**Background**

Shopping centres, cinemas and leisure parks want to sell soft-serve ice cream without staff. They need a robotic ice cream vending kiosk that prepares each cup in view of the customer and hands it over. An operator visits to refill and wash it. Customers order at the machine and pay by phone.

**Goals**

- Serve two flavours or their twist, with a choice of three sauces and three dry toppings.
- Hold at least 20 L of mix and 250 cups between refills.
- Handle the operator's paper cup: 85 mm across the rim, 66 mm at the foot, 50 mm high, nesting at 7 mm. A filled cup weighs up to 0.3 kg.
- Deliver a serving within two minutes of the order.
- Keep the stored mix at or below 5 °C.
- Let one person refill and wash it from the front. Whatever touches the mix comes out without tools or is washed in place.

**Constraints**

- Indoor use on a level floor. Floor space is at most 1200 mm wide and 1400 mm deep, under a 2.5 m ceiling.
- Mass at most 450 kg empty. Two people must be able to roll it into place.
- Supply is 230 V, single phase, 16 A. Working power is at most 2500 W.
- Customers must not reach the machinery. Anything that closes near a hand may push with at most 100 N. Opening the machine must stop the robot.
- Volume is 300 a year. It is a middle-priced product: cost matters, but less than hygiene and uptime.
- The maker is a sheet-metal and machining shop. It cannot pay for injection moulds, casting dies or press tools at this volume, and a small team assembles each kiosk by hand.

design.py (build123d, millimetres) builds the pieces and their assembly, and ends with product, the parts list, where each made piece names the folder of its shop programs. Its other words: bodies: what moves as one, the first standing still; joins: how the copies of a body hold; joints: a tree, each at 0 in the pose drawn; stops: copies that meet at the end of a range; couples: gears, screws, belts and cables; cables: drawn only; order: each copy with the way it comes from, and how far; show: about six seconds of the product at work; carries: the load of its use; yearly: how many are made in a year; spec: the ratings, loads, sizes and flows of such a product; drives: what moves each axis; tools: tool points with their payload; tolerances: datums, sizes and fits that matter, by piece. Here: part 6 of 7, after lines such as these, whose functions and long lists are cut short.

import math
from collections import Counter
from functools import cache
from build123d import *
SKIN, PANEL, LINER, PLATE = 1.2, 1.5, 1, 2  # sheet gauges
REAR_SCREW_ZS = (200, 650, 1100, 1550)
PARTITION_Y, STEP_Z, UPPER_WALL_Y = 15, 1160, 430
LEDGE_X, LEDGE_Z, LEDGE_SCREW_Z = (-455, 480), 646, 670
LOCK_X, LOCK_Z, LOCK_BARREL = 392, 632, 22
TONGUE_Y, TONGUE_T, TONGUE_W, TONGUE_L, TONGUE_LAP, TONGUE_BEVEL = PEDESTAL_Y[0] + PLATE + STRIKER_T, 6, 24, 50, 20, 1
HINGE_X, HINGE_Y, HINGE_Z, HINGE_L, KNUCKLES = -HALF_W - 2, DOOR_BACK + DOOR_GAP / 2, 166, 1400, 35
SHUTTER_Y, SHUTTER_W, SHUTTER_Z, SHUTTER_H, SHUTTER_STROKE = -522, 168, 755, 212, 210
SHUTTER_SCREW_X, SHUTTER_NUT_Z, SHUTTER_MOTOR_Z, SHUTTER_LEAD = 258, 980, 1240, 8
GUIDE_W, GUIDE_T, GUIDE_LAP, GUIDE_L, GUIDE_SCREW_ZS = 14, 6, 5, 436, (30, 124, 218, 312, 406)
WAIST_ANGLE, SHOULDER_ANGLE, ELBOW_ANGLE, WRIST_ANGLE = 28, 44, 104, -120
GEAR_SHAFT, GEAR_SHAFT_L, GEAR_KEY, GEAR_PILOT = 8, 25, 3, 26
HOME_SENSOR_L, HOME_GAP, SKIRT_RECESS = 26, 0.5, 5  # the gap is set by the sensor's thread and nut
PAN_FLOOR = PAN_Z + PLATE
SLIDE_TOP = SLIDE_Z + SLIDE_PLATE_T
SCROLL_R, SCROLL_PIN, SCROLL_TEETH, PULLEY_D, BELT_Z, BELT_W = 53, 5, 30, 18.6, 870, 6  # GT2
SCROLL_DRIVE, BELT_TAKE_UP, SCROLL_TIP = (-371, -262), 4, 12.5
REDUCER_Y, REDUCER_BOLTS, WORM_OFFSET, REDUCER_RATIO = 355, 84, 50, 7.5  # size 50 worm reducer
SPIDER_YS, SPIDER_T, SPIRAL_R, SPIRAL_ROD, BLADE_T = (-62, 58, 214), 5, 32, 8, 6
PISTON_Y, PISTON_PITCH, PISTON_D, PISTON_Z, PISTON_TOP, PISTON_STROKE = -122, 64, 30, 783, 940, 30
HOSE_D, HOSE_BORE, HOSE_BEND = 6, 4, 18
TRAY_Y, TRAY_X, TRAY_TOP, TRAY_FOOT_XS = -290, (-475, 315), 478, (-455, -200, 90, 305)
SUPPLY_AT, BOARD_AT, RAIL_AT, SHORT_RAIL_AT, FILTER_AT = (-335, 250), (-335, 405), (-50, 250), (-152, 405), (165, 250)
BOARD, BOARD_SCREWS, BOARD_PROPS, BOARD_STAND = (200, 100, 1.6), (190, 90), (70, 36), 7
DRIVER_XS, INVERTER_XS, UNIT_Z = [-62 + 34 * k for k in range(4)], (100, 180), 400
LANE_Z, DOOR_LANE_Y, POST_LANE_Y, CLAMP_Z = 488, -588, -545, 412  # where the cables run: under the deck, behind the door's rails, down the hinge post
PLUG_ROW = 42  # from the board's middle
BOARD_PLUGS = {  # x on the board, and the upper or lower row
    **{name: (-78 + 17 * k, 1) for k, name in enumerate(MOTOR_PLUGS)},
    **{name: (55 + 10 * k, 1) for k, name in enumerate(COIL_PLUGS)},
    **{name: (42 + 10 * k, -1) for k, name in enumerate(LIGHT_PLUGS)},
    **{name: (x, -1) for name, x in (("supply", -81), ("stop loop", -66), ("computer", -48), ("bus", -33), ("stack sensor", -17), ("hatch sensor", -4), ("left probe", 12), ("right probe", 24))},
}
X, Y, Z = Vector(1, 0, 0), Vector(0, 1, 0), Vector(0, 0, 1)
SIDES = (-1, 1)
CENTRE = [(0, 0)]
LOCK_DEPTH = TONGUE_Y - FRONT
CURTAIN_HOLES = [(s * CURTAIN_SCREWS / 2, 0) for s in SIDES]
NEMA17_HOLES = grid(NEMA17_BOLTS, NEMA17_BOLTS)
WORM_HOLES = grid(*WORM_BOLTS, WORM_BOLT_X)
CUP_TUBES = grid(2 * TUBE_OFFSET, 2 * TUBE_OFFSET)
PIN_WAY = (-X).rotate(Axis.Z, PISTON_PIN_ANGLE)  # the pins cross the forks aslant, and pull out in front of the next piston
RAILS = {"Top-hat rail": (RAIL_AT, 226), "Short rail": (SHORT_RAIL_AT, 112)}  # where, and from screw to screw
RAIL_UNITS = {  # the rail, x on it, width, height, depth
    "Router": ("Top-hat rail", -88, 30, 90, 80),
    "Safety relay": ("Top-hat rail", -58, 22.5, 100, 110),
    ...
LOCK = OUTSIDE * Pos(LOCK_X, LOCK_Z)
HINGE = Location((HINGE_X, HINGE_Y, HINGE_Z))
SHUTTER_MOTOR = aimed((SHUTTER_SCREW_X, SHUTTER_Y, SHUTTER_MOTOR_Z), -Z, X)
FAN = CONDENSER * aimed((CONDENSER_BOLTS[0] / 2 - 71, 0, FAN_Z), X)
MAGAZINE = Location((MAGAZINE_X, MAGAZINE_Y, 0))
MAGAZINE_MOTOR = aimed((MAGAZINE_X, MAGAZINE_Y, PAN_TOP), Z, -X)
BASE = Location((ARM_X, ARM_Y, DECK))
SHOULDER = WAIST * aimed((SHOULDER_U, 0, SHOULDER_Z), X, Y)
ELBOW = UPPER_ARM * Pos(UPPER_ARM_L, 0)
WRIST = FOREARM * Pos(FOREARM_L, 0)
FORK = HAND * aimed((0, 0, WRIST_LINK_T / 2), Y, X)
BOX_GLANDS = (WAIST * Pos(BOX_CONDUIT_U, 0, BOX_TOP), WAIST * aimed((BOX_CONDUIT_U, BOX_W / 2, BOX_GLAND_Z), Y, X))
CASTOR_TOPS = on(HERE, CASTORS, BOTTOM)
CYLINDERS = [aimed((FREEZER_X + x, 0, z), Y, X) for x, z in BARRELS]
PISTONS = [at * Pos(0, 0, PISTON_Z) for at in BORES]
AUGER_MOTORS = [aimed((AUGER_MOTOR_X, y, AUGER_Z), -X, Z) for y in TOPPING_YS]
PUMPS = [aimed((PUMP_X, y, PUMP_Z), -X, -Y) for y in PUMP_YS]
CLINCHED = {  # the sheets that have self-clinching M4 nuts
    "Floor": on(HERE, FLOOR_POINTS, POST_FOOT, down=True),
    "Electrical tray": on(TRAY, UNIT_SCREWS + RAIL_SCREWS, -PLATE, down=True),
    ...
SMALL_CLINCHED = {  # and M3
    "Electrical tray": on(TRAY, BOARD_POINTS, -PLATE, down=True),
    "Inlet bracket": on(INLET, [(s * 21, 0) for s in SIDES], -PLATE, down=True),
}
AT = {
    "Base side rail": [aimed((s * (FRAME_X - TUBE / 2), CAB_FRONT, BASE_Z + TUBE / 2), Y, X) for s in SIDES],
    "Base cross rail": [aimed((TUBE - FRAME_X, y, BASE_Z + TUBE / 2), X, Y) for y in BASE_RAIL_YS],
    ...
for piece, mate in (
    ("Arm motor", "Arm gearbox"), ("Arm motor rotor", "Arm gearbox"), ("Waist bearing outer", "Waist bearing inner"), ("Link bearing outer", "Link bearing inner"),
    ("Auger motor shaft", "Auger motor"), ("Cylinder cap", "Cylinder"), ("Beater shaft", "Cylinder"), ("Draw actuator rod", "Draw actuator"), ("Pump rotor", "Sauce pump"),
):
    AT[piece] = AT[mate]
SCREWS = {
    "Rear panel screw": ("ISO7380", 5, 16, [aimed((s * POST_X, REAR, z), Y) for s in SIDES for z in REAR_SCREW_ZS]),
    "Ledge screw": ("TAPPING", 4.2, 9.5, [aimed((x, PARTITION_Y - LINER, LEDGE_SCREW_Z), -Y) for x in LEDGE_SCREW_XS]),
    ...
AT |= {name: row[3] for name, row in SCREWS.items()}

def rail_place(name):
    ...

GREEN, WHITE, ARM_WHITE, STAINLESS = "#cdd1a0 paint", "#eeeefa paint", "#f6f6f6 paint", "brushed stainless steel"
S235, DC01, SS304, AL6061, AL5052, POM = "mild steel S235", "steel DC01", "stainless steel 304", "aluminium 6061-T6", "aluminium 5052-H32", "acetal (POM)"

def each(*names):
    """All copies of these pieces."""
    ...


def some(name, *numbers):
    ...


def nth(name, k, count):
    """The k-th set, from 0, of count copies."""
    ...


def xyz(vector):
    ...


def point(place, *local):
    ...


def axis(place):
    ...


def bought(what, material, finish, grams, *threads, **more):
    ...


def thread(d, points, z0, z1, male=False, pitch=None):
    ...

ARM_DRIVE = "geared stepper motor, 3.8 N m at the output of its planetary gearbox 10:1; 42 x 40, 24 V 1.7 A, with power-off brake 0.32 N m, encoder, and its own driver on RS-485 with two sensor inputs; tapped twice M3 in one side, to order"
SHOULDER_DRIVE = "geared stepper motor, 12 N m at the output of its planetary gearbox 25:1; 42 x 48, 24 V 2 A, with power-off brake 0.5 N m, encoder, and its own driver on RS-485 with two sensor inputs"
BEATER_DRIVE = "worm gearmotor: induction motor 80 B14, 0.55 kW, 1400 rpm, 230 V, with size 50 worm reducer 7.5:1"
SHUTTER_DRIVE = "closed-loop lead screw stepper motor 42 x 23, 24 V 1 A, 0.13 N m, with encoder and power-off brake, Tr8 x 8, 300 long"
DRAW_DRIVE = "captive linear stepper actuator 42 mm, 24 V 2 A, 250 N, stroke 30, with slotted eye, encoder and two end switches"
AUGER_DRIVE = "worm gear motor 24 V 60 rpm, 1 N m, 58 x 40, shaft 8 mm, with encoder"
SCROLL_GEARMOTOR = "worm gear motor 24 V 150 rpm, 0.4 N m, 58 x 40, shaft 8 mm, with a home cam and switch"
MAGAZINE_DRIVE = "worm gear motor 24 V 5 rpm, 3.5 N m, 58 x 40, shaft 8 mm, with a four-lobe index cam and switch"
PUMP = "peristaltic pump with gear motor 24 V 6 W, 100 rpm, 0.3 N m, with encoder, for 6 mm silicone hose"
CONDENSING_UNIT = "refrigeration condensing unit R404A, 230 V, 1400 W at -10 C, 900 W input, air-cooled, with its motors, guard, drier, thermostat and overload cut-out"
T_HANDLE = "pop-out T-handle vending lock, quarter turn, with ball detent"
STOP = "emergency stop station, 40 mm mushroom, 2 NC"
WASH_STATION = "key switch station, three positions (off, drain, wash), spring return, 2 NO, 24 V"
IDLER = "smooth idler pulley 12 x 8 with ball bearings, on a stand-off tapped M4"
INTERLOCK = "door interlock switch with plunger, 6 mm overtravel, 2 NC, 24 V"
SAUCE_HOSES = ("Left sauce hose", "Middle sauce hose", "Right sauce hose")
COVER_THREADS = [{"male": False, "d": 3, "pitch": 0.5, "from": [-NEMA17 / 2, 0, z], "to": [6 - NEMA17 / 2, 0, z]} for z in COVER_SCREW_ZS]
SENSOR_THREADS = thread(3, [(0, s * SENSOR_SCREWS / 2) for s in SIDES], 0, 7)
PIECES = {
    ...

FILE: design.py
    "Computer": bought("fanless Android computer 24 V 15 W, with RS-485 and audio", AL6061, "black paint", 450),
    "Bezel tape": bought("double-sided acrylic foam tape 19 x 0.8", "foam", "white plastic", 20),
    "Bezel light": bought("LED neon strip 4 x 6, 24 V 12 W", "silicone", "#f4fff4 plastic", 50),
    "LED module": bought("LED sign module 24 V 1.5 W, self-adhesive", "PC", "white plastic", 8),
    "Speaker": bought("speaker 50 mm, 8 ohm 3 W", DC01, "black paint", 60),
    "Lock body": bought(T_HANDLE, "zinc", "chrome", 380, thread(LOCK_BARREL, CENTRE, -PANEL, -30, True, 1.5)),
    "Lock handle": bought(T_HANDLE, "zinc", "chrome", 140, thread(4, CENTRE, -LOCK_DEPTH - TONGUE_T + 0.2, 10 - LOCK_DEPTH)),
    "Lock nut": bought("panel nut M22 x 1.5", S235, "zinc steel", 28, thread(LOCK_BARREL, CENTRE, 0, 5, pitch=1.5)),
    "Shutter motor": bought(SHUTTER_DRIVE, "aluminium A380", "black paint", 290, thread(3, NEMA17_HOLES, 0, -5)),
    "Shutter lead screw": bought(SHUTTER_DRIVE, SS304, "steel", 170),
    "Shutter nut": bought(SHUTTER_DRIVE, "brass C360", "brass", 22, thread(3, [(0, s * 9) for s in SIDES], 0, 6)),
    "Photo sensor": bought("reflective photo sensor 24 V, NPN", "PBT-GF30", "white plastic", 6, SENSOR_THREADS),
    "Pocket sensor": bought("reflective photo sensor with background suppression, 200 mm, top lens, 24 V, NPN", "PBT-GF30", "white plastic", 6, SENSOR_THREADS),
    "Light curtain": bought("bar of a flat safety light curtain, 160 long, 14 mm resolution, 24 V, two outputs", "aluminium 6063-T6", "black paint", 50, thread(3, CURTAIN_HOLES, 0, 6)),
    "Arm gearbox": bought(ARM_DRIVE, AL6061, ARM_WHITE, 150, thread(3, NEMA17_HOLES, 0, -10)),
    "Arm gearbox output": bought(ARM_DRIVE, "steel C45", "steel", 90, thread(4, CENTRE, GEAR_SHAFT_L, GEAR_SHAFT_L - 11)),
    "Arm motor": bought(ARM_DRIVE, "laminated steel", "black paint", 370, COVER_THREADS),
    "Arm motor rotor": bought(ARM_DRIVE, "steel C45", "steel", 70),
    "Shoulder gearbox": bought(SHOULDER_DRIVE, AL6061, "aluminium", 190, thread(3, NEMA17_HOLES, 0, -10)),
    "Shoulder gearbox output": bought(SHOULDER_DRIVE, "steel C45", "steel", 130, thread(4, CENTRE, GEAR_SHAFT_L, GEAR_SHAFT_L - 11)),
    "Shoulder motor": bought(SHOULDER_DRIVE, "laminated steel", "black paint", 480),
    "Shoulder motor rotor": bought(SHOULDER_DRIVE, "steel C45", "steel", 100),
    "Face seal": bought("axial lip seal 90 x 100 x 6, food grade", "rubber NBR", "black rubber", 7),
    "Home sensor": bought("inductive home sensor M5 x 26, 24 V, NPN, 1 mm on all metals", SS304, "steel", 4, thread(5, CENTRE, 0, -HOME_SENSOR_L, True, 0.5)),
    "Sensor nut": bought("lock nut M5 x 0.5, 8 across flats", SS304, "steel", 0.7, thread(5, CENTRE, 0, 2.5, pitch=0.5)),
    "Cover gland": bought("conduit gland M12", "PA6", "white plastic", 3, thread(12, CENTRE, 0, -6, True, 1.5)),
    "Small box gland": bought("conduit gland M12", "PA6", "white plastic", 3, thread(12, CENTRE, 0, -6, True, 1.5)),
    "Large box gland": bought("conduit gland M20", "PA6", "white plastic", 14, thread(20, CENTRE, 0, -6, True, 1.5)),
    "Small gland nut": bought("gland nut M12 x 1.5", "PA6", "white plastic", 1, thread(12, CENTRE, 0, 4, pitch=1.5)),
    "Cover nut": bought("gland nut M12 x 1.5", "PA6", "white plastic", 1, thread(12, CENTRE, 0, 4, pitch=1.5)),
    "Large gland nut": bought("gland nut M20 x 1.5", "PA6", "white plastic", 2, thread(20, CENTRE, 0, 4, pitch=1.5)),
    "Deck gland": bought("flanged conduit gland for 19 mm conduit", "PA6", "white plastic", 24),
    "Magazine motor": bought(MAGAZINE_DRIVE, "zinc", "zinc steel", 300, thread(4, WORM_HOLES, 0, -11)),
    "Magazine motor shaft": bought(MAGAZINE_DRIVE, "steel C45", "steel", 45),
    "Scroll motor": bought(SCROLL_GEARMOTOR, "zinc", "zinc steel", 300, thread(4, WORM_HOLES, 0, -11)),
    "Scroll motor shaft": bought(SCROLL_GEARMOTOR, "steel C45", "steel", 45),
    "Auger motor": bought(AUGER_DRIVE, "zinc", "zinc steel", 300, thread(4, WORM_HOLES, 0, -11)),
    "Auger motor shaft": bought(AUGER_DRIVE, "steel C45", "steel", 45),
    "Thrust washer": bought("PTFE thrust washer 22 x 60 x 1", "PTFE", "white plastic", 5),
    "Motor spacer": bought("aluminium spacer 8 x 4.3 x 21", AL6061, "aluminium", 2),
    "Drive pulley": bought("timing pulley GT2, 30 teeth, bore 8", AL6061, "aluminium", 10, [{"male": False, "d": 4, "pitch": 0.7, "from": [10.5, 0, -5], "to": [3.5, 0, -5]}]),
    "Scroll belt": bought("timing belt GT2, 6 wide, 446 long", "rubber CR", "black rubber", 4),
    "Idler post": bought(IDLER, SS304, "steel", 6, thread(4, CENTRE, 0, 9)),
    "Idler": bought(IDLER, SS304, "steel", 5),
    "Cups in the dropper": bought("9 paper cups 85 x 50", "card", "#8fb0f0 plastic", 36, prop=True),
    "Cups over the outlet": bought("26 paper cups 85 x 50", "card", "#8fb0f0 plastic", 104, prop=True),
    "Spare cups": bought("34 paper cups 85 x 50", "card", "#8fb0f0 plastic", 136, prop=True),
    "Shaft seal": bought("bell seal for a 22 mm beater shaft, 37 x 16.5 free, food grade", "rubber NBR", "black rubber", 5),
    "Weep nipple": bought("hose nipple M6 for 4 mm hose", SS304, "steel", 3, thread(6, CENTRE, 0, -6, True)),
    "Head switch": bought("coded reed safety switch 6 x 25, 24 V", SS304, "steel", 4),
    "Level probe": bought("conductive level probe with 16 mm weld-in boss, food grade", SS304, "steel", 45),
    "Freezer foam": bought("two-part polyurethane foam, closed cell, 40 kg/m3, poured", "foam", "#e8d890 foam", 930),
    **{name: bought("NTC temperature probe 10 k, flat housing", "aluminium 6063-T6", "aluminium", 3) for name in ("Hopper probe", "Cylinder probe")},
    "Lid knob": bought("stainless knob 24 mm, M4", SS304, STAINLESS, 22, thread(4, CENTRE, 0, 9)),
    "Refrigerant valve": bought("refrigerant solenoid valve 24 V 8 W, 6.4 mm, with capillary", "brass CW617N", "brass", 300),
    "Left reducer": bought(BEATER_DRIVE, "aluminium A380", "#3c64a0 paint", 2500),
    "Right reducer": bought(BEATER_DRIVE, "aluminium A380", "#3c64a0 paint", 2500),
    "Left beater motor": bought(BEATER_DRIVE, "aluminium A380", "#3c64a0 paint", 7000),
    "Right beater motor": bought(BEATER_DRIVE, "aluminium A380", "#3c64a0 paint", 7000),
    "Reducer output": bought(BEATER_DRIVE, "phosphor bronze", "bronze", 1200),
    "Beater rotor": bought(BEATER_DRIVE, "steel C45", "steel", 3000),
    "Draw actuator": bought(DRAW_DRIVE, "aluminium A380", "black paint", 430, thread(3, NEMA17_HOLES, 0, 7)),
    "Draw actuator rod": bought(DRAW_DRIVE, SS304, "steel", 65),
    "Condenser": bought(CONDENSING_UNIT, "galvanised steel DX51D", "zinc steel", 12000),
    "Condenser fan": bought(CONDENSING_UNIT, AL5052, "aluminium", 150),
    "Compressor": bought(CONDENSING_UNIT, S235, "black paint", 19000),
    "Canister": bought("ingredient canister 1.5 L with lid, neck 40", "PP", "white plastic", 110),
    "Sauce nozzle": bought("drip-stop sauce nozzle, nose M12", SS304, STAINLESS, 60, [{"male": True, "d": 12, "pitch": 1, "from": [0, 0, 0], "to": [0, -10, 0]}]),
    "Sauce cap": bought("cap nut M12 x 1", "PP", "#4c9a3c plastic", 3, thread(12, CENTRE, 0, 10, pitch=1)),
    "Sauce pump": bought(PUMP, "PA6-GF30", "black plastic", 170),
    "Pump rotor": bought(PUMP, POM, "white plastic", 10),
    "Sauce box": bought("square bottle 1.3 L, neck 36", "PP", "white plastic", 90),
    **{name: bought("silicone hose 6 x 4, food grade, cut to length", "silicone", "clear", grams, tube=HOSE_D) for name, grams in zip(("Suction hose", *SAUCE_HOSES), (3, 10, 8, 8))},
    "Power supply": bought("enclosed power supply 230 V to 24 V 350 W, 14.6 A, 215 x 115 x 30", AL5052, "aluminium", 760),
    "Stepper driver": bought("closed-loop stepper driver 24 V 3 A, RS-485", AL5052, "black paint", 200),
    "Inverter": bought("frequency inverter 230 V 0.75 kW, RS-485, safe torque off", "PC-ABS V0", "dark grey plastic", 800),
    "Mains filter": bought("mains filter 250 V 16 A", DC01, "tin", 300),
    "Stop box": bought(STOP, "PC V0", "yellow plastic", 130),
    "Stop button": bought(STOP, "PC V0", "red plastic", 30),
    "Wash box": bought(WASH_STATION, "PC V0", "light grey plastic", 130),
    "Wash key": bought(WASH_STATION, "zinc", "chrome", 40),
    "Top-hat rail": bought("top-hat rail 35 x 7.5, 244 long", DC01, "zinc steel", 85),
    "Short rail": bought("top-hat rail 35 x 7.5, 130 long", DC01, "zinc steel", 45),
    "Input module": bought("input module 24 V 1 W on RS-485: two level probes, four switches, two thermistors", "PC-ABS V0", "grey plastic", 110),
    "Fuse row": bought("row of four fuse terminals 5 x 20, with fuses 24 V 5 A, 2 A, 3.15 A and 6.3 A", "PA6-GF30 V0", "grey plastic", 70),
    "Router": bought("cellular router 24 V 4 W, with aerial lead", "PC-ABS V0", "dark grey plastic", 180),
    **{name: bought("safety relay 24 V, three paths of two forced contacts in series, 8 A each", "PA6-GF30 V0", "yellow plastic", 190) for name in ("Safety relay", "Freezer relay")},
    "Contactor": bought("contactor 230 V 12 A, coil 24 V", "PA6-GF30 V0", "light grey plastic", 330),
    "Terminal row": bought("row of nine rail terminals 4 mm2, three of them earth, with end clamps", "PA6-GF30 V0", "grey plastic", 110),
    "Breaker": bought("main switch and residual-current circuit breaker with overcurrent trip (RCBO), 2 poles, 230 V C16, 30 mA type F", "PA6-GF30 V0", "white plastic", 200),
    "Board spacer": bought("aluminium spacer 6 x 3.2 x 7", AL6061, "aluminium", 0.5),
    "Door switch": bought(INTERLOCK, "PBT-GF30 V0", "red plastic", 70),
    "Door switch plunger": bought(INTERLOCK, POM, "black plastic", 6),
    "Mains inlet": bought("mains inlet IEC 60320 C20, 250 V 16 A", "PA6-GF30 V0", "black plastic", 22),
}

# ---- what moves

ARM_JOINTS = (  # joint, body it stands on, body it moves, seat, range from the pose as drawn, ratio, rated N m, degrees a second
    ("J1", "cabinet", "waist", BASE, (-135 - WAIST_ANGLE, 135 - WAIST_ANGLE), 10, 3.3, 90),
    ("J2", "waist", "upper arm", SHOULDER, (-18 - SHOULDER_ANGLE, 92 - SHOULDER_ANGLE), 25, 10.5, 60),
    ("J3", "upper arm", "forearm", ELBOW, (15 - ELBOW_ANGLE, 140 - ELBOW_ANGLE), 10, 3.3, 60),
    ("J4", "forearm", "hand", WRIST, (-145 - WRIST_ANGLE, -10 - WRIST_ANGLE), 10, 3.3, 90),
)
GEARMOTORS = [[f"{kind} {part}-{k}" for part in ("gearbox", "gearbox output", "motor", "motor rotor")] for kind, k in (("Arm", 1), ("Shoulder", 1), ("Arm", 2), ("Arm", 3))]
HANDS = ("left", "right")
BEATER_MOTORS = [[f"{hand.title()} reducer-1", f"Reducer output-{k + 1}", f"{hand.title()} beater motor-1", f"Beater rotor-{k + 1}"] for k, hand in enumerate(HANDS)]


def seat_parts(k):
    """What stays with the plate that carries the k-th level joint."""
    return [*GEARMOTORS[k + 1][::2], f"Link bearing outer-{k + 1}", *nth("Gearbox screw, thread lock", k, 4), f"Home sensor-{k + 2}", f"Sensor nut-{k + 2}"]


def hub_parts(k):
    """What turns with the link on the k-th level joint."""
    return [GEARMOTORS[k + 1][1], f"Joint hub-{k + 1}", f"Link bearing inner-{k + 1}", *nth("Hub dowel", k, 2), *nth("Hub screw, thread lock", k, 4), f"Shaft washer-{k + 2}", f"Shaft screw, thread lock-{k + 2}"]


def cover_parts(k):
    return [f"Motor cover-{k + 1}", *nth("Cover gland", k, 2), *nth("Cover nut", k, 2), *nth("Cover screw", k, 2)]


STILES = some("Post", 9, 10)
PISTON_NAMES = ["Piston-1", "Twist piston-1", "Piston-2"]
PISTON_SEALS = [nth("Piston ring", 0, 2), each("Twist seal"), nth("Piston ring", 1, 2)]
BODIES = {
    "cabinet": ["Floor-1"],
    "door": [
        *each("Door face", "Door rim", "Door sill", "Door hinge leaf", "Weld stud", "Stud nut", "Window", "Window gasket", "Window clip", "Screen case", "Screen glass", "Computer", "Computer screw"),
        *each("Bezel tape", "Bezel", "Bezel light", "Speaker", "Lock body", "Lock nut", "Rainbow rim", "Rainbow face", "Rainbow screw", "Pocket wall", "Pocket floor", "Pocket roof", "Cup mat"),
        *each("Shutter frame", "Shutter guide", "Guide screw", "Guide nut", "Shutter motor", "Shutter motor screw", "Pocket sensor", "Hatch sensor screw", "Light curtain", "Curtain screw", "Deck seal"),
        *STILES, *some("Cross rail", 5, 6), *some("LED module", 1, 2, 3), "Earth lug-1", "Lead grommet-4", "Cable clamp-1",
    ],
    "lock": [*each("Lock handle", "Lock tongue"), "Shaft washer-5", "Shaft screw, thread lock-5"],
    "shutter": each("Shutter", "Shutter nut", "Shutter nut screw, thread lock"),
    "shutter screw": each("Shutter lead screw"),
    "waist": [
        *each("Waist hub", "Waist bearing inner", "Inner spacer", "Waist plate", "Skirt", "Face seal", "Shoulder plate", "Box cover", "Box side", "Large box gland", "Large gland nut", "Small box gland", "Small gland nut"),
        *each("Waist hub screw, thread lock", "Skirt screw, thread lock", "Shoulder plate screw, thread lock", "Box screw"), GEARMOTORS[0][1], "Shaft washer-1", "Shaft screw, thread lock-1", *seat_parts(0),
    ],
    "upper arm": ["Upper arm-1", *hub_parts(0), *seat_parts(1), *cover_parts(0)],
    "forearm": ["Forearm-1", *hub_parts(1), *seat_parts(2), *cover_parts(1)],
    "hand": [*each("Wrist link", "Wrist disc", "Fork", "Fork screw, thread lock"), "Photo sensor-2", *hub_parts(2)],
    **{f"{row[0]} rotor": [unit[3]] for row, unit in zip(ARM_JOINTS, GEARMOTORS)},
    "magazine": [*each("Magazine motor shaft", "Magazine hub", "Magazine disc", "Cup tube", "Tube ring"), "Short set screw, thread lock-1"],
    # The controller turns the magazine only when the dropper has run empty. The stack over the outlet is drawn in two lengths
    "outlet stack": each("Cups over the outlet"),
    "spare stack": each("Spare cups"),
    "scroll drive": ["Scroll motor shaft-1", "Drive pulley-1", "Short set screw, thread lock-2"],
    **{f"scroll {k}": [f"Scroll-{k}"] for k in (1, 2, 3, 4)},
    **{f"idler {k}": [f"Idler-{k}"] for k in (1, 2)},
    **{f"{hand} beater": [f"Beater shaft-{k + 1}", f"Reducer output-{k + 1}", *nth("Beater spider", k, 3), *nth("Beater spiral", k, 2), *nth("Beater vane", k, 4), *nth("Scraper blade", k, 2), f"Shaft seal-{k + 1}"] for k, hand in enumerate(HANDS)},
    **{f"{hand} beater rotor": [f"Beater rotor-{k + 1}"] for k, hand in enumerate(HANDS)},
    **{f"piston {k}": [PISTON_NAMES[k - 1], f"Piston pin-{k}", f"Pin ring-{k}", f"Draw actuator rod-{k}", *PISTON_SEALS[k - 1]] for k in (1, 2, 3)},
    **{f"auger {k}": [f"Auger motor shaft-{k}", f"Auger hub-{k}", f"Auger-{k}", f"Auger set screw, thread lock-{k}"] for k in (1, 2, 3)},
    **{f"pump {k}": [f"Pump rotor-{k}"] for k in (1, 2, 3)},
    "fan": each("Condenser fan"),
    **{f"castor {k}": [f"Castor frame-{k}"] for k in (1, 2, 3, 4)},
    **{f"wheel {k}": [f"Castor wheel-{k}"] for k in (1, 2, 3, 4)},
}


def joint(name, stands_on, place, kind="hinge", moves=None, **more):
    return {"name": name, "type": kind, "on": stands_on, "moves": moves or name, "at": xyz(place.position), "axis": xyz(axis(place)), **more}

JOINTS = [
    *[joint(name, parent, seat, moves=child, range=list(span)) for name, parent, child, seat, span, *_ in ARM_JOINTS],
    *[joint(f"{name} rotor", parent, seat) for name, parent, _, seat, *_ in ARM_JOINTS],
    joint("door", "cabinet", HINGE * Rot(180, 0, 0), range=[0, 180], after={"lock": 90}, holds_by="hand"),
    joint("lock", "door", LOCK, range=[0, 90], holds_by=["Lock body-1", "Lock handle-1"]),
    joint("shutter", "door", Location((SHUTTER_SCREW_X, SHUTTER_Y, SHUTTER_NUT_Z)), "slide", range=[0, SHUTTER_STROKE]),
    joint("shutter screw", "door", SHUTTER_MOTOR),
    joint("magazine", "cabinet", MAGAZINE_MOTOR),
    *[joint(name, "magazine", MAGAZINE * Pos(*CUP_TUBES[k], SLIDE_TOP), "slide", range=[0, 100], loose=True) for name, k in (("outlet stack", 2), ("spare stack", 3))],
    joint("scroll drive", "cabinet", Location((*SCROLL_DRIVE, BELT_Z))),
    *[joint(f"scroll {k + 1}", "cabinet", at * Pos(0, 0, BELT_Z - PAN_FLOOR)) for k, at in enumerate(AT["Scroll"])],
    *[joint(f"idler {k + 1}", "cabinet", at * Pos(0, 0, 1)) for k, at in enumerate(AT["Idler"])],
    *[joint(f"{hand} beater", "cabinet", at) for hand, at in zip(HANDS, CYLINDERS)],
    *[joint(f"{hand} beater rotor", "cabinet", at) for hand, at in zip(HANDS, AT["Beater rotor"])],
    *[joint(f"piston {k + 1}", "cabinet", at, "slide", range=[0, PISTON_STROKE]) for k, at in enumerate(PISTONS)],
    *[joint(f"auger {k + 1}", "cabinet", at) for k, at in enumerate(AUGER_MOTORS)],
    *[joint(f"pump {k + 1}", "cabinet", at) for k, at in enumerate(PUMPS)],
    joint("fan", "cabinet", FAN),
    *[joint(f"castor {k + 1}", "cabinet", at) for k, at in enumerate(CASTOR_TOPS)],
    *[joint(f"wheel {k + 1}", f"castor {k + 1}", at) for k, at in enumerate(AT["Castor wheel"])],
]
STOPS = [
    *[{"joint": "lock", "at": at, "between": ["Lock body-1", "Lock handle-1"]} for at in (0, 90)],
    *[{"joint": "shutter", "at": at, "between": ["Shutter-1", "Shutter guide-1"]} for at in (0, SHUTTER_STROKE)],
    *[{"joint": f"piston {k}", "at": at, "between": [f"Draw actuator-{k}", f"Draw actuator rod-{k}"]} for k in (1, 2, 3) for at in (0, PISTON_STROKE)],
]
COUPLES = [
    *[{"follows": f"{row[0]} rotor", "drive": row[0], "ratio": row[5], "between": [unit[3], unit[1]], "unit": True} for row, unit in zip(ARM_JOINTS, GEARMOTORS)],
    *[{"follows": f"{hand} beater rotor", "drive": f"{hand} beater", "ratio": s * REDUCER_RATIO, "between": [unit[3], unit[1]], "unit": True} for hand, s, unit in zip(HANDS, SIDES, BEATER_MOTORS)],
    {"follows": "shutter screw", "drive": "shutter", "ratio": 360 / SHUTTER_LEAD, "between": ["Shutter lead screw-1", "Shutter nut-1"], "unit": True},
    *[{"follows": f"scroll {k}", "drive": "scroll drive", "between": [f"Scroll-{k}", "Drive pulley-1"], "belt": "Scroll belt-1"} for k in (1, 2, 3, 4)],
    *[{"follows": f"idler {k}", "drive": "scroll drive", "between": [f"Idler-{k}", "Drive pulley-1"], "belt": "Scroll belt-1", "crossed": True} for k in (1, 2)],
]
# Without power the brakes hold the arm where it stands (3.2 N m at elbow and wrist), and the shutter shut.
DRIVES = [
    *[{"joint": row[0], "by": unit[2:], "rated": row[6], "peak": round(1.14 * row[6], 1), "speed": row[7], "brake": True} for row, unit in zip(ARM_JOINTS, GEARMOTORS)],
    *[{"joint": f"{hand} beater", "by": unit[2:], "rated": 24, "peak": 40, "speed": 1120} for hand, unit in zip(HANDS, BEATER_MOTORS)],
    *[{"joint": f"piston {k}", "by": [f"Draw actuator-{k}", f"Draw actuator rod-{k}"], "rated": 250, "peak": 300, "speed": 20} for k in (1, 2, 3)],
    *[{"joint": f"auger {k}", "by": [f"Auger motor-{k}", f"Auger motor shaft-{k}"], "rated": 1, "peak": 2, "speed": 360} for k in (1, 2, 3)],
    *[{"joint": f"pump {k}", "by": [f"Sauce pump-{k}", f"Pump rotor-{k}"], "rated": 0.3, "peak": 0.5, "speed": 600} for k in (1, 2, 3)],
    {"joint": "scroll drive", "by": ["Scroll motor-1", "Scroll motor shaft-1"], "rated": 0.4, "peak": 0.8, "speed": 900},
    {"joint": "magazine", "by": ["Magazine motor-1", "Magazine motor shaft-1"], "rated": 2, "peak": 3.5, "speed": 30},
    {"joint": "shutter", "by": ["Shutter motor-1", "Shutter lead screw-1"], "rated": 30, "peak": 60, "speed": 100, "brake": True},
    {"joint": "fan", "by": ["Condenser-1", "Condenser fan-1"], "rated": 0.1, "peak": 0.15, "speed": 7800},
]

# ---- what holds it together


def join(how, firsts, seconds):
    """Every one of firsts to every one of seconds."""
    return [[a, b, how] for a in firsts for b in seconds]


def pairs(how, firsts, seconds):
    return [[a, b, how] for a, b in zip(firsts, seconds, strict=True)]


def clinched(sheet, nut="Clinch nut"):
    """The nuts in a sheet."""
    sheets = [name for name, places in (CLINCHED if nut == "Clinch nut" else SMALL_CLINCHED).items() for _ in places]
    return [copy for copy, name in zip(each(nut), sheets) if name == sheet]


WALL_POSTS = [nth("Post", k, 4) + [f"Rear post-{k + 1}"] for k in range(2)]
SHELLS = each("Left shell", "Right shell")
LINERS = each("Left liner", "Right liner")
HOPPER_NAMES = each("Left hopper", "Right hopper")

JOINS = [
    # The frame is MAG-welded; skins, liners and brackets are stitch-welded to it, and ground flush outside.
    *join("weld", each("Base cross rail"), each("Base side rail")),
    *join("weld", some("Castor plate", 1, 2), some("Base cross rail", 1, 2)),
    *join("weld", some("Castor plate", 3, 4), some("Base cross rail", 4, 5)),
    *pairs("weld", each("Castor nut"), each("Castor plate")),
    *join("weld", each("Floor"), each("Base side rail", "Base cross rail")),
    *[j for k in range(2) for j in join("weld", WALL_POSTS[k], [f"Base side rail-{k + 1}", f"Top rail-{k + 1}", SHELLS[k]])],
    *[j for k in range(2) for j in join("weld", WALL_POSTS[k][3:], [f"Side rail-{k + 1}"]) + join("weld", WALL_POSTS[k][:4], [LINERS[k]])],
    *join("weld", some("Cross rail", 1), some("Post", 1, 5)),
    *join("weld", some("Cross rail", 2), some("Post", 4, 8)),
    *join("weld", some("Cross rail", 3, 4), each("Top rail")),
    *pairs("weld", SHELLS, each("Top rail")),
    *pairs("weld", each("Rear trim"), each("Rear post")),
    *join("weld", each("Freezer bearer"), each("Side rail")),
    *join("weld", each("Deck rail", "Deck"), some("Cross rail", 1, 2)),
    *join("weld", each("Deck"), each("Deck rail", "Partition", "Pedestal")),
    *pairs("weld", each("Header"), some("Cross rail", 3, 4)),
    *join("weld", some("Header", 1), SHELLS),
    *join("weld", some("Header", 2), each("Rear trim")),
    *join("weld", each("Roof rail"), each("Header")),
    *pairs("weld", some("Roof rail", 1, 2, 2, 3), [SHELLS[0], *SHELLS, SHELLS[1]]),
    *pairs("weld", each("Rear trim"), SHELLS),
    [*SHELLS, "weld"],
    *pairs("weld", each("Vent panel"), SHELLS),
    *join("weld", each("Partition", "Upper wall", "Ceiling", "Deck"), LINERS),
    ["Upper wall-1", "Partition-1", "weld"],
    *join("weld", each("Wall post", "Upper wall rail", "Dropper bracket") + some("Gusset", 1, 2), LINERS[:1]),
    *join("weld", each("Topping shelf", "Pump bracket") + some("Gusset", 3, 4), LINERS[1:]),
    *join("weld", some("Gusset", 1, 2), each("Dropper bracket")),
    *join("weld", some("Gusset", 3, 4), each("Topping shelf")),
    ["Cabinet hinge leaf-1", "Post-1", "weld"],
    ["Hinge pin-1", "Cabinet hinge leaf-1", "weld"],  # its head is tacked and touched up once the door hangs, so that nobody draws it
    ["Door seal-1", "Post-5", "glue"],  # glued on the post; over the roof it is only pushed on the skin's edge
    ["Panel stud-1", "Rear panel-1", "weld"],
    *pairs("glue", each("Insect mesh"), each("Vent panel", "Rear panel")),
    ["Freezer seal-1", "Partition-1", "glue"],
    ["Step seal-1", "Step cover-1", "glue"],
    ["Deck seal-1", "Cross rail-5", "glue"],
    ["Tank sensor-1", "Post-7", "glue"],
    *pairs("snap", each("Grommet"), LINERS + LINERS[1:]),
    *pairs("snap", each("Lead grommet", "Pan grommet", "Freezer grommet"), each("Partition", "Ceiling", "Right shell", "Door face", "Dropper pan", "Deck", "Freezer front")),
    *pairs("crimp", each("Rivet nut"), [name for name in each("Rear post") for _ in REAR_SCREW_ZS] + each("Freezer bearer") * 2),
    *join("snap", each("Tray grommet"), each("Electrical tray")),
    *[j for sheet in CLINCHED for j in join("press", clinched(sheet), each(sheet))],
    *[j for sheet in SMALL_CLINCHED for j in join("press", clinched(sheet, "Small clinch nut"), each(sheet))],
    *pairs("glue", each("Cable clamp"), [STILES[0], "Post-1"]),
    ["Drain spout-1", "Drip tray-1", "weld"],
    ["Ledge spout-1", "Ledge-1", "weld"],
    *[j for name in ("Ledge", "Drip tray", "Sauce tray") for j in join("weld", each(f"{name} end"), each(name))],
    ["Drain socket-1", "Deck-1", "weld"],
    ["Drain hose-1", "Drain socket-1", "press"],
    *join("rests", each("Drip tray", "Sauce tray", "Sauce box"), each("Deck")),
    ["Waste tank-1", "Floor-1", "rests"],
    # Door; clips hold the glazing, the bezel goes on with foam tape, and the signs' layers are cemented.
    *join("weld", each("Door face"), each("Door rim", "Door sill", "Weld stud") + STILES + some("Cross rail", 5, 6)),
    *pairs("weld", each("Door rim"), STILES),
    *join("weld", some("Cross rail", 5, 6), STILES),
    ["Door hinge leaf-1", STILES[0], "weld"],
    *join("weld", each("Pocket floor", "Pocket roof"), each("Pocket wall", "Shutter frame")),
    ["Pocket wall-1", "Shutter frame-1", "weld"],
    ["Cup mat-1", "Pocket floor-1", "rests"],
    *join("glue", each("Bezel tape", "Bezel light") + some("LED module", 1, 2, 3), each("Door face")),
    ["Bezel-1", "Bezel tape-1", "glue"],
    ["Rainbow face-1", "Rainbow rim-1", "glue"],
    *join("glue", some("LED module", 4, 5, 6, 7, 8), each("Sign back")),
    *join("glue", each("Right bear", "Left bear", "Sundae", "Short plaque", "Long plaque"), each("Sign board")),
    # Arm
    ["Box side-1", "Box cover-1", "weld"],
    # Bearings and lip seals are drawn at their nominal sizes, without the interference of their seats
    *join("press", each("Waist bearing outer"), each("Arm base")),
    *join("press", each("Waist bearing inner"), each("Waist hub")),
    *pairs("press", each("Link bearing outer"), each("Shoulder plate", "Upper arm", "Forearm")),
    *pairs("glue", each("Link bearing inner"), each("Joint hub")),
    *[j for k, plate in enumerate(each("Upper arm", "Forearm", "Wrist link")) for j in join("press", nth("Hub dowel", k, 2), [plate])],
    ["Face seal-1", "Skirt-1", "press"],
    # Cup dropper
    *join("weld", each("Dropper pillar"), each("Dropper pan")),
    ["Slide plate-1", "Dropper plate-1", "rests"],
    *join("glue", each("Cup tube"), each("Magazine disc", "Tube ring")),
    # Freezer; stainless steel is TIG-welded, and the coils, slid on loose, are soft-soldered after the last weld.
    *join("weld", each("Freezer base", "Freezer top", "Actuator bracket", "Head post"), each("Freezer front")),
    *join("weld", each("Freezer base", "Cylinder cap"), each("Drive plate")),
    *join("weld", each("Cylinder", "Head stud", "Head post"), each("Head plate")),
    *join("press", each("Head dowel"), each("Head plate")),
    ["Head switch-1", "Head plate-1", "glue"],
    ["Head magnet-1", "Head-1", "glue"],
    *pairs("weld", each("Cylinder cap"), each("Cylinder")),
    *pairs("weld", each("Feed tube"), each("Cylinder")),
    *pairs("weld", each("Feed tube"), HOPPER_NAMES),
    *join("weld", HOPPER_NAMES, each("Freezer top")),
    *[j for k in range(2) for j in join("weld", nth("Hopper end", k, 2), [HOPPER_NAMES[k]])],
    *pairs("solder", each("Evaporator coil"), each("Cylinder")),
    *pairs("solder", each("Hopper coil"), HOPPER_NAMES),
    *[j for k in range(2) for j in join("solder", nth("Wall coil", k, 2), [HOPPER_NAMES[k]])],
    *pairs("weld", each("Level probe"), HOPPER_NAMES),
    *pairs("glue", each("Cylinder probe"), each("Cylinder cap")),
    *pairs("glue", each("Hopper probe"), some("Hopper end", 2, 4)),
    *join("glue", each("Freezer foam"), HOPPER_NAMES),
    *[j for k in range(2) for j in join("weld", nth("Lid liner end", k, 2), [f"Lid liner-{k + 1}"])],
    *pairs("glue", each("Lid foam", "Lid liner"), each("Hopper lid") * 2),  # the liner's rim is bedded in food-grade sealant
    *pairs("press", each("Shaft seal"), each("Beater shaft")),
    *pairs("press", each("Rear bush"), each("Cylinder cap")),
    *pairs("rests", each("Air tube"), each("Feed tube")),
    *pairs("rests", each("Hopper lid"), HOPPER_NAMES),
    *[j for k in range(2) for j in join("weld", nth("Beater spider", k, 3) + nth("Beater vane", k, 4), [f"Beater shaft-{k + 1}"])],
    *[j for k in range(2) for j in join("weld", nth("Beater spider", k, 3)[1:], nth("Beater spiral", k, 2))],
    ["Surround-1", "Freezer front-1", "glue"],
    *join("press", each("Front bush"), each("Head")),
    # The O-rings are only stretched into their grooves
    *join("press", each("Head seal"), each("Head")),
    *[j for k in range(2) for j in join("press", nth("Bush ring", k, 2), [f"Rear bush-{k + 1}"])],
    *[j for piston, seals in zip(PISTON_NAMES, PISTON_SEALS) for j in join("press", seals, [piston])],
    *pairs("snap", each("Piston pin"), PISTON_NAMES),
    ["Housing cap-1", "Housing-1", "weld"],
    # Toppings and electrics
    *pairs("rests", each("Canister"), each("Trough")),
    # The hoses are stretched over barbs, which are drawn smooth
    *pairs("press", each("Suction hose", *SAUCE_HOSES), each("Sauce pump") * 2),
    *pairs("press", each(*SAUCE_HOSES), each("Sauce nozzle")),
    *pairs("weld", each("Auger"), each("Auger hub")),
    *[[f"{name}-1", f"{rail}-1", "snap"] for name, (rail, *_) in RAIL_UNITS.items()],
]

# ---- order of assembly


def put(names, way=None, travel=0, **more):
    return {"put": [names] if isinstance(names, str) else names, **({"from": xyz(way), "travel": travel} if way is not None else {}), **more}


def led(names, *moves):
    """Comes in by several straight moves, given from its place outward."""
    return put(names, path=[xyz(m) for m in moves])


def group(name, *steps):
    return {"group": name, "steps": [s for step in steps for s in (step if isinstance(step, list) else [step])]}


def driven(names, *further):
    """Steps for screws, nuts and the like, each along its own axis; further is the rest of the way out."""
    ways = {}
    for name in each(names) if isinstance(names, str) else names:
        piece, _, number = name.rpartition("-")
        ways.setdefault((*xyz(axis(AT[piece][int(number) - 1])), SCREWS[piece][2] + 1 if piece in SCREWS else 14), []).append(name)
    return [led(batch, Vector(way[:3]) * way[3], *further) if further else put(batch, way[:3], way[3]) for way, batch in ways.items()]


U = axis(SHOULDER)  # along the arm's level axes, to the right
OUT = -Y * 700  # out of the chamber, before the door is hung


def seat_steps(k):
    """Bearings, gearmotor, cover and sensor of the k-th level joint go on its plate."""
    steps = [put([f"Link bearing inner-{k + 1}", f"Link bearing outer-{k + 1}"], -U, 15)]
    steps += [put(f"Home sensor-{k + 2}", -U, 15), put(f"Sensor nut-{k + 2}", -U, 16), put(GEARMOTORS[k + 1], -U, 30), *driven(nth("Gearbox screw, thread lock", k, 4))]
    if k:
        steps += [put(f"@motor cover {k}", -U, 70), *driven(nth("Cover screw", k - 1, 2))]
    return steps


def hub_steps(k):
    return [put(f"Joint hub-{k + 1}", U, 35), *driven(nth("Hub screw, thread lock", k, 4)), *driven([f"Shaft washer-{k + 2}"]), *driven([f"Shaft screw, thread lock-{k + 2}"])]


def beater_steps(k):
    spiders, vanes, name = nth("Beater spider", k, 3), nth("Beater vane", k, 4), f"{HANDS[k]} beater"
    return [
        group(
            name,
            put(f"Beater shaft-{k + 1}"), put(spiders[1], -Y, 160), put(spiders[2], Y, 150),
            *[put(spiral_name, -Y, 320, lead=SPIDER_YS[2] - SPIDER_YS[1], at=xyz(CYLINDERS[k].position)) for spiral_name in nth("Beater spiral", k, 2)],
            put(vanes[::2], X, 50), put(vanes[1::2], -X, 50), put(spiders[0], -Y, 40),
            put(f"Scraper blade-{2 * k + 1}", -Z, 12), put(f"Scraper blade-{2 * k + 2}", Z, 12), put(f"Shaft seal-{k + 1}", Y, 145),
        ),
        put(f"@{name}", -Y, 440),
    ]


def cylinder_steps(k):
    name = f"{HANDS[k]} cylinder"
    return [group(name, put(f"Cylinder-{k + 1}"), put(f"Cylinder cap-{k + 1}", Y, 10), put(f"Evaporator coil-{k + 1}", -Y, 275)), put(f"@{name}", Y, 90)]


def hopper_steps(k):
    name = f"{HANDS[k]} hopper"
    return group(
        name,
        put(HOPPER_NAMES[k]), put(f"Hopper end-{2 * k + 1}", -Y, 10), put(f"Hopper end-{2 * k + 2}", Y, 10), put(f"Level probe-{k + 1}", -Z, 25),
        put(f"Hopper coil-{k + 1}", -Z, 10), put(f"Wall coil-{2 * k + 1}", -X, 10), put(f"Wall coil-{2 * k + 2}", X, 10),
    )


def channel_steps(name, k=0):
    """A channel, and its two stop ends."""
    return [put(f"{name}-{k + 1}"), *driven(nth(f"{name} end", k, 2))]


def topping_steps(k):
    name = f"auger {k + 1}"
    return [
        group(f"{name} screw", put(f"Auger hub-{k + 1}"), put(f"Auger-{k + 1}", -X, 15)),
        group(name, put(f"Auger bracket-{k + 1}"), put([f"Auger motor-{k + 1}", f"Auger motor shaft-{k + 1}"], X, 20), driven(nth("Auger motor screw", k, 4)), put(f"@{name} screw", -X, 15), driven([f"Auger set screw, thread lock-{k + 1}"])),
        led(f"@{name}", Z * 20, OUT), *driven(nth("Auger foot screw", k, 2), Z * 150, OUT), led(f"Trough-{k + 1}", -X * 130, OUT), *driven(nth("Trough screw", k, 2), -Z * 5, -X * 200, OUT),
    ]


ORDER = [
    # Frame, skins and chamber
    put(each("Base side rail")), put(each("Base cross rail"), Z, 50), put(each("Castor plate"), -Z, 20), put(each("Castor nut"), Z, 45),
    group("floor", put("Floor-1"), driven(clinched("Floor"))), put("@floor", Z, 20),
    put(WALL_POSTS[0] + WALL_POSTS[1], Z, 20), put(some("Cross rail", 1, 2), Y, 40), put(each("Deck rail"), Z, 50), put(each("Side rail"), Z, 20), put(each("Freezer bearer"), Z, 50),
    put(each("Top rail"), Z, 20), put(some("Cross rail", 3, 4), Z, 50), put(each("Header"), Z, 20), put(each("Roof rail"), Z, 30),
    put("Left liner-1", X, 20), put("Right liner-1", -X, 20), put("Deck-1", -Y, 600), put("Partition-1", -Y, 1020), put("Upper wall-1", Y, 200), put("Ceiling-1", -Y, 1020),
    put(each("Dropper bracket", "Upper wall rail"), X, 20), put(each("Wall post") + some("Gusset", 1, 2), X, 20),
    group("pump bracket", put("Pump bracket-1"), driven(clinched("Pump bracket"))), put("@pump bracket", -X, 20), put("Topping shelf-1", -X, 20), put(some("Gusset", 3, 4), -X, 20), put("Pedestal-1", Z, 20), led("Drain socket-1", -Z * 45, OUT),
    *[step for k, s in enumerate(SIDES) for step in (group(f"{HANDS[k]} side", put(SHELLS[k]), put(f"Vent panel-{k + 1}", -s * X, 10)), put(f"@{HANDS[k]} side", s * X, 560), put(f"Rear trim-{k + 1}", Y, 25))],
    put("Cabinet hinge leaf-1", -Y, 20),
    # The cabinet is coated here.
    *[put([f"Castor {part}-{k}" for part in ("top", "frame", "wheel")], -Z, 25) for k in (1, 2, 3, 4)],
    put("Insect mesh-1", X, 20), put("Insect mesh-2", -X, 20), put("Freezer seal-1", Y, 10), put("Tank sensor-1", -X, 10), led("Striker-1", Y * 10, Z * 160, OUT), *driven("Striker screw"), *driven("Striker nut"),
    *driven("Grommet"), *driven(["Pan grommet-2"]), *driven(some("Lead grommet", 1, 2, 3)), *driven("Rivet nut"),
    group("ledge", channel_steps("Ledge"), put("Ledge spout-1", -Z, 10)), {**led("@ledge", -X * 235, OUT), "turn": {"at": [LEDGE_X[1], PARTITION_Y, LEDGE_Z], "axis": xyz(Z), "angle": 40}}, *driven("Ledge screw"),
    put("Lower wall rail-1", X, 20), *driven("Wall rail screw", X * 40, OUT), put("UV lamp-1", X, 20), put("Chamber light-1", -Z, 20), *driven(some("Lamp screw", 1, 2), X * 40, OUT), *driven(some("Lamp screw", 3, 4)),
    put("Waste tank-1", -Y, 490), led("Condenser duct-1", Z * 2, -X * 70, Y * 620), *driven("Duct screw", Z * 60, -X * 80, Y * 520),
    group("drip tray", channel_steps("Drip tray"), put("Drain spout-1", -Z, 10)), put("@drip tray", Z, 25), put("Drain hose-1", in_place="threaded"),
    # Freezer
    *[group(sheet.lower(), put(f"{sheet}-1"), driven(clinched(sheet))) for sheet in ("Freezer front", "Freezer top")],
    group(
        "freezer",
        put("Freezer base-1"), driven(clinched("Freezer base")), put("@freezer front", -Y, 20), put(each("Actuator bracket", "Head post"), -Y, 20), put("Head plate-1", -Y, 20), put(each("Head stud"), -Y, 10),
        cylinder_steps(0), cylinder_steps(1), put("Drive plate-1", Y, 20), put(each("Feed tube"), Z, 10), hopper_steps(0), hopper_steps(1), [put(f"@{hand} hopper", Z, 20) for hand in HANDS], put("@freezer top", Z, 55),
        put(each("Head dowel", "Head switch"), -Y, 30), driven("Freezer grommet"), put(each("Hopper probe", "Cylinder probe"), Y, 10), driven("Weep nipple"),
        [step for k, s in enumerate((-1, 1, 1)) for step in (led(f"Refrigerant valve-{k + 1}", Z * 35, s * X * 130), *driven(nth("Valve screw", k, 2), Z * 65, s * X * 130))],
        [group(f"rear bush {k + 1}", put(f"Rear bush-{k + 1}"), put(nth("Bush ring", k, 2), in_place="opened")) for k in range(2)],
        put("Earth lug-7", Z, 10), driven(["Earth screw-5"]), [put(f"@rear bush {k}", -Y, 350) for k in (1, 2)], put(each("Air tube"), Z, 25),
        # The pipes are brazed and tried for leaks here.
        put("Surround-1", -Y, 110), put("Freezer foam-1", in_place="poured"),
        put(BEATER_MOTORS[0], Y, 20), put(BEATER_MOTORS[1], Y, 20),
        driven(some("Reducer bolt, thread lock", 1, 2), -X * 250), driven(some("Reducer bolt, thread lock", 7, 8), X * 250), driven(some("Reducer bolt, thread lock", 3, 5), -Z * 45, Y * 250), driven(some("Reducer bolt, thread lock", 4, 6), Z * 45, Y * 250),
    ),
    led("@freezer", Z * 3, Y * 780), *[step for k, s in enumerate(SIDES) for step in driven(nth("Freezer bolt", k, 2), Z * 30, s * X * 60, Y * 650)], led("Freezer side-1", -X * 3, Y * 650), led("Freezer side-2", X * 3, Y * 650), *driven("Freezer side screw"),
    put(each("Condenser", "Condenser fan", "Compressor"), Y, 560), *driven("Condenser bolt", Z * 330, Y * 600), led(each("Condenser nut"), -Z * 13, -X * 80, -Z * 100),
    led("Step cover-1", Z * 40, -Y * 1050), *driven("Step screw"), put("Step seal-1", Z, 30), *beater_steps(0), *beater_steps(1),
    *[group(f"piston {k + 1}", put(PISTON_NAMES[k]), put(PISTON_SEALS[k], in_place="opened")) for k in range(3)],
    group("head", put("Head-1"), put(each("Front bush", "Head seal", "Head magnet"), Y, 20), put(each("Nozzle"), -Z, 30), [put(f"@piston {k}", Z, 100) for k in (1, 2, 3)]),
    *[put([f"Draw actuator-{k}", f"Draw actuator rod-{k}"], Z, 120) for k in (1, 2, 3)], *driven("Actuator screw, thread lock"),
    put("@head", -Y, 60), put(each("Hand nut"), -Y, 20), *[put([f"Piston pin-{k}", f"Pin ring-{k}"], PIN_WAY, 40) for k in (1, 2, 3)],
    *[group(f"lid liner {k + 1}", channel_steps("Lid liner", k)) for k in range(2)],
    *[step for k in (1, 2) for step in (group(f"lid {k}", put(f"Hopper lid-{k}"), put(f"Lid knob-{k}", Z, 10), driven([f"Knob screw-{k}"]), put(f"Lid foam-{k}", -Z, 20), put(f"@lid liner {k}", -Z, 35)), put(f"@lid {k}", Z, 35))],
    # Toppings, sauces and cups
    *[step for k in (2, 1, 0) for step in topping_steps(k)], put(each("Chute"), -Z, 20), *driven("Chute screw"), put(each("Canister"), Z, 20),
    group("sauce nozzles", put("Sauce bracket-1"), put(each("Sauce nozzle"), Y, 15), driven("Sauce cap")), led("@sauce nozzles", -Z * 20, -X * 40, OUT), *driven("Sauce bracket screw"),
    *[led([f"Sauce pump-{k}", f"Pump rotor-{k}"], -X * 225, OUT) for k in (1, 2, 3)], *driven("Pump screw", -X * 200, OUT), led(each("Sauce box"), Z * 16, -X * 220, OUT),
    group("sauce tray", channel_steps("Sauce tray")), led("@sauce tray", Z * 20, -X * 90, OUT),
    put(each("Suction hose", *SAUCE_HOSES), in_place="threaded"),
    group("scroll drive", put(each("Scroll motor", "Scroll motor shaft")), put("Drive pulley-1", -Z, 20), driven(["Short set screw, thread lock-2"])),
    group(
        "magazine drive",
        put("Dropper plate-1"), put(each("Magazine motor", "Magazine motor shaft"), -Z, 20), put("Magazine hub-1", Z, 20), driven(["Short set screw, thread lock-1"]), driven("Magazine motor screw"),
    ),
    group(
        "dropper",
        put("Dropper pan-1"), put(each("Dropper pillar") + clinched("Dropper pan"), Z, 60), driven(["Pan grommet-1"]), put(each("Scroll", "Motor spacer"), Z, 60), put("@scroll drive", Z, 60), driven("Scroll motor screw"),
        [put([f"Idler post-{k}", f"Idler-{k}"], Z, 60) for k in (1, 2)], driven("Idler screw, thread lock"), put("Photo sensor-1", Z, 60), driven("Stack sensor screw"),
        put("Scroll belt-1", in_place="wound"), put("@magazine drive", Z, 40), driven("Pillar screw"),
    ),
    led("@dropper", Z * 110, OUT), *driven("Dropper screw", -Z * 130, OUT), led("Slide plate-1", Z * 60, OUT), put("Thrust washer-1", Z, 25), put("Cups in the dropper-1", Z, 110),
    group("magazine", put("Magazine disc-1"), put(each("Cup tube"), Z, 20), put("Tube ring-1", Z, 50), put(each("Cups over the outlet", "Spare cups"), Z, 550)), led("@magazine", Z * 60, OUT),
    group("housing", put("Housing-1"), put("Housing cap-1", Z, 30)), put("@housing", -Y, 600), *driven("Housing screw"),
    # Electrics
    group(
        "electrics",
        put("Electrical tray-1"), driven(clinched("Electrical tray") + clinched("Electrical tray", "Small clinch nut")), driven("Tray grommet"),
        put(each("Power supply", "Stepper driver", "Inverter", "Mains filter", "Board spacer", *RAILS), -Y, 20), put(each("Stop box", "Stop button"), -Y, 20), put(each("Wash box", "Wash key"), -Y, 20), driven("Unit screw"),
        put(each(*RAIL_UNITS), -Y, 20), put("Control board-1", -Y, 20), driven("Board screw"),
    ),
    put("@electrics", -Y, 340), put(each("Door switch", "Door switch plunger"), Z, 20),
    group("inlet", put("Inlet bracket-1"), driven(clinched("Inlet bracket", "Small clinch nut")), put("Mains inlet-1", Y, 30), driven("Inlet screw")), put("@inlet", Y, 90),
    *driven(some("Floor screw", 1, 2, 3, 4, 5, 6), Z * 30, OUT), *driven(some("Floor screw", 7, 8), Z * 90, Y * 100),
    led(some("Earth lug", 3, 4), Z * 10, OUT), put(some("Earth lug", 5, 6), Z, 10), *driven(some("Earth screw", 1, 2), Z * 10, OUT), *driven(some("Earth screw", 3, 4)),
    # Arm, from the base outward. The waist's hub stands on its head on the anvil, and each bearing is pressed on by its inner ring;
    # a sleeve on the outer rings then presses this spindle into the base, which lies on the anvil. So no ball carries a press's force.
    group(
        "waist spindle",
        put("Waist hub-1"), put(["Waist bearing inner-2", "Waist bearing outer-2"], -Z, 25), put("Inner spacer-1", -Z, 20), put("Bearing spacer-1", -Z, 20),
        put(["Waist bearing inner-1", "Waist bearing outer-1"], -Z, 15),
    ),
    group("waist", put("Waist plate-1"), put("Shoulder plate-1", Z, 20), driven("Shoulder plate screw, thread lock"), put("Skirt-1", -Z, 20), driven("Skirt screw, thread lock"), put("Face seal-1", -Z, 10)),
    group("box cover", put("Box cover-1"), put("Box side-1", axis(BOX_GLANDS[1]), 10), put("Large box gland-1", Z, 10), put("Large gland nut-1", -Z, 10), put("Small box gland-1", axis(BOX_GLANDS[1]), 10), put("Small gland nut-1", -axis(BOX_GLANDS[1]), 10)),
    *[group(f"motor cover {k + 1}", put(f"Motor cover-{k + 1}"), put(nth("Cover nut", k, 2), U, 75), driven(nth("Cover gland", k, 2))) for k in range(2)],
    group("upper arm", put("Upper arm-1"), put(nth("Hub dowel", 0, 2), U, 15), seat_steps(1)),
    group("forearm", put("Forearm-1"), put(nth("Hub dowel", 1, 2), U, 15), seat_steps(2)),
    group("hand", put("Wrist link-1"), put(nth("Hub dowel", 2, 2), U, 15), put("Fork-1", axis(FORK), 10), put("Photo sensor-2", -axis(FORK), 10), driven("Fork screw, thread lock")),
    group(
        "arm",
        put("Arm base-1"), put("@waist spindle", Z, 25),
        put("Bearing retainer-1", Z, 15), put("Home sensor-1", -Z, 30), put("Sensor nut-1", Z, 10), put(GEARMOTORS[0], -Z, 30), driven("Waist gearbox screw, thread lock"),
        put("Shaft washer-1", Z, 22), put("Shaft screw, thread lock-1", Z, 30), put("@waist", Z, 20), driven("Waist hub screw, thread lock"),
        seat_steps(0), put("@box cover", Z, 100), driven("Box screw"),
        put("@upper arm", U, 20), hub_steps(0), put("@forearm", U, 20), hub_steps(1), put("@hand", U, 20), put("Wrist disc-1", U, 10), hub_steps(2),
    ),
    # The arm's base and the deck's gland are bedded in silicone, which is left undrawn
    put("@arm", Z, 110), *driven("Arm base screw, thread lock", -Z * 40, OUT), put("Deck gland-1", Z, 20), *driven("Deck gland screw"), *driven("Deck nut", -Z * 40, OUT),
    led("Electrical cover-1", Z * 1, OUT), *driven("Guard screw", Z * 10, OUT),
    # Door, rear panel and sign
    group(
        "pocket",
        put("Pocket wall-1"), put("Shutter frame-1", -X, 20), put("Pocket floor-1", -Z, 10), put("Pocket roof-1", Z, 10), put("Cup mat-1", -Y, 190), put("Pocket sensor-1", -Z, 20), driven("Hatch sensor screw"),
        put("Shutter-1", -X, 20), put(each("Shutter guide"), -X, 20), *[driven(nth("Guide screw", k, len(GUIDE_SCREW_ZS)), X * 30, s * Y * 30) for k, s in enumerate(SIDES)], driven("Guide nut"),
        put("Shutter nut-1", Z, 15), driven("Shutter nut screw, thread lock"), put(each("Shutter motor", "Shutter lead screw"), Z, 305), driven("Shutter motor screw"),
        put(each("Light curtain"), -Y, 30), driven("Curtain screw"),
    ),
    group("glazing", put("Window-1"), put("Window gasket-1", in_place="opened")),
    group("rainbow", put("Rainbow rim-1"), put("Rainbow face-1", -Y, 10)),
    group(
        "door",
        put("Door face-1"), put(each("Weld stud"), Y, 15), put(STILES, Y, 45), put(some("Cross rail", 5, 6), Y, 45),
        put("Door rim-1", Y, 45), put("Door rim-2", Y, 45), put("Door sill-1", Y, 45), put("Door hinge leaf-1", Y, 20),
        # The door is coated here.
        put("@glazing", Y, 20), put([*each("Window clip", "Speaker"), "Earth lug-1"], Y, 20), put(each("Screen case", "Screen glass"), Y, 45), put("@pocket", Y, 20), driven("Stud nut"),
        driven(["Lead grommet-4"]), put("Computer-1", Y, 20), driven("Computer screw"), put(each("Bezel tape") + some("LED module", 1, 2, 3), -Y, 20), put("Bezel-1", -Y, 20), put("Bezel light-1", -Y, 10), put("@rainbow", -Y, 20), driven("Rainbow screw"),
        put(each("Lock body", "Lock handle"), -Y, 65), put("Lock nut-1", Y, 65),
    ),
    put("@door", -Y, 200), put("Hinge pin-1", Z, HINGE_L + 5),
    put("Door seal-1", in_place="threaded"), led(each("Cable clamp"), X * 5, Y * 1250),
    *[led(name, Y * 11, -Z * 35, -X * 28, -Y * 40, -Z * 116, Y * 1250) for name in ("Lock tongue-1", "Shaft washer-5", "Shaft screw, thread lock-5")], put("Deck seal-1", -Z, 40),
    group("rear panel", put("Rear panel-1"), put("Panel stud-1", -Y, 10), put("Earth lug-2", -Y, 15), put("Panel nut-1", -Y, 15), put("Insect mesh-3", -Y, 10)), put("@rear panel", Y, 20), *driven("Rear panel screw"),
    group(
        "sign",
        put("Sign back-1"), put(some("LED module", 4, 5, 6, 7, 8), -Y, 10), put("Sign board-1", -Y, 20), driven("Sign screw"), put(each("Right bear", "Left bear", "Sundae", "Short plaque", "Long plaque"), -Y, 20),
    ),
    put("@sign", Z, 20), *driven("Sign foot screw"),
]

#
# 230 V 16 A: inlet, filter, breaker (16 A overcurrent, 30 mA residual), terminal row; from there the power supply, both inverters (0.75 kW, one for each beater motor),
#   and through the contactor the compressor and its fan (900 W). The floor is bonded to the earth terminals,
#   and door, rear panel and freezer to the floor, each by a strap on a stud or screw of its own.
# 24 V 14.6 A from the power supply: control board, router, input module, both safety relays and the fuse row. On the board a 10 A fuse is followed by one for each
#   group of leads: lights 2.5 A, coils 2 A, computer 3 A (which feeds screen and speaker), sensors and the drivers' logic 1 A.
# Safety relay, opened by the stop button, the door switch or a hand in the hatch's light curtain; each 8 A path has its own fuse in the fuse row:
#   the arm's four motors (5 A), the shutter's driver (2 A), the board's motor rail (3.15 A). All brakes close as it opens.
# Freezer relay, opened by the stop button or by the head's reed switch, and by the door switch unless the wash key is held: the three draw actuators' drivers (6.3 A)
#   and the torque of each inverter. So the operator can drain and wash with the door open, while the arm stays dead. Cooling and computer stay on.
# The arm's motors carry their own drivers. One six-core cable (motor rail, logic rail, RS-485) goes from each to the next; its plugs are crimped on after threading.
#   Each home sensor, and the fork's cup sensor, ends at the nearest motor. The logic rail stays on at a stop, so no encoder loses count.
# The cables of the draw actuators and the shutter have the cores for phases, encoder, end switches and brake, and end at the four drivers on the tray.
# Board outputs: scroll, magazine, three augers and three pumps (each with its cam switch or encoder), three refrigerant valves, the contactor's coil, five lights.
# Board inputs: stack sensor, pocket sensor, two hopper probes. Input module: two level probes, tank sensor, two cylinder probes; a low hopper or a full tank stops the sale.
# RS-485 joins computer, board, input module, drivers, arm and inverters.

BLACK, GREY, EARTH, CONDUIT = "black rubber", "grey plastic", "#7fb428 plastic", "white plastic"


def along(body, where, way):
    return [[body, xyz(where), xyz(Vector(way).normalized())]]


def run(d, body, *corners):
    """Straight runs from corner to corner, bent at 3.5 diameters."""
    corners = [Vector(c) for c in corners]
    ways = [(b - a).normalized() for a, b in zip(corners, corners[1:])]
    points = [(corners[0], ways[0])]
    for corner, a, b in zip(corners[1:], ways, ways[1:]):
        half, r = math.radians(a.get_angle(b)) / 2, 3.5 * d
        if half > 0.02:
            points += [(corner - a * r * math.tan(half), a), (corner + (b - a).normalized() * r * (1 / math.cos(half) - 1), a + b), (corner + b * r * math.tan(half), b)]
    points.append((corners[-1], ways[-1]))
    return [along(body, p, way)[0] for k, (p, way) in enumerate(points) if k == 0 or (p - points[k - 1][0]).length > 0.5]


def cable(d, finish, *stretches):
    return {"d": d, "finish": finish, "through": [p for stretch in stretches for p in stretch]}


def laid(d, finish, *corners, body="cabinet"):
    return cable(d, finish, run(d, body, *corners))


def twin(lead, finish=GREY):
    """The two cores of a lamp or switch, side by side."""
    return [cable(1.4, finish, [[body, xyz(Vector(at) + Vector(s, 0, s) * 0.6), way] for body, at, way in lead["through"]]) for s in SIDES]


def at_tray(x, z, depth):
    return Vector(x, TRAY_Y - depth, z)


def dip(a, b, z):
    """The corners of a link that leaves a and meets b upright, and crosses at the height z."""
    return [a, (a.X, a.Y, z), (b.X, b.Y, z), b]


def rail_terminal(name, end, dx=0, depth=22):
    return point(rail_place(name), dx, end * RAIL_UNITS[name][3] / 2, depth)


def supply_terminal(dx):
    return at_tray(SUPPLY_AT[0] + dx, SUPPLY_AT[1] - 45.5, 24)


def driver_foot(k, dx=0, depth=70):
    return at_tray(DRIVER_XS[k] + dx, UNIT_Z - 38, depth)


def inverter_foot(k, dx):
    return at_tray(INVERTER_XS[k] + dx, UNIT_Z - 48, 119)


def plug(name):
    x, row = BOARD_PLUGS[name]
    return at_tray(BOARD_AT[0] + x, BOARD_AT[1] + row * PLUG_ROW, BOARD_STAND + BOARD[2])


def from_board(name, z=LANE_Z):
    p = plug(name)
    out = p - Y * (42 - 6 * BOARD_PLUGS[name][1])
    return [p, out, Vector(out.X, out.Y, z)]


def from_driver(k, depth=40):
    return [at_tray(DRIVER_XS[k], UNIT_Z + 50, depth), at_tray(DRIVER_XS[k], LANE_Z, depth)]


def from_module(k):
    """The k-th lead of the input module."""
    start = rail_terminal("Input module", 1, 5 * k - 10, 34)
    return [start, Vector(start.X, start.Y, LANE_Z)]


def to_rear(start, x, y, z):
    """Back over the tray to y, across to x, and up to z."""
    return [*start, (start[-1].X, y, LANE_Z), (x, y, LANE_Z), (x, y, z)]
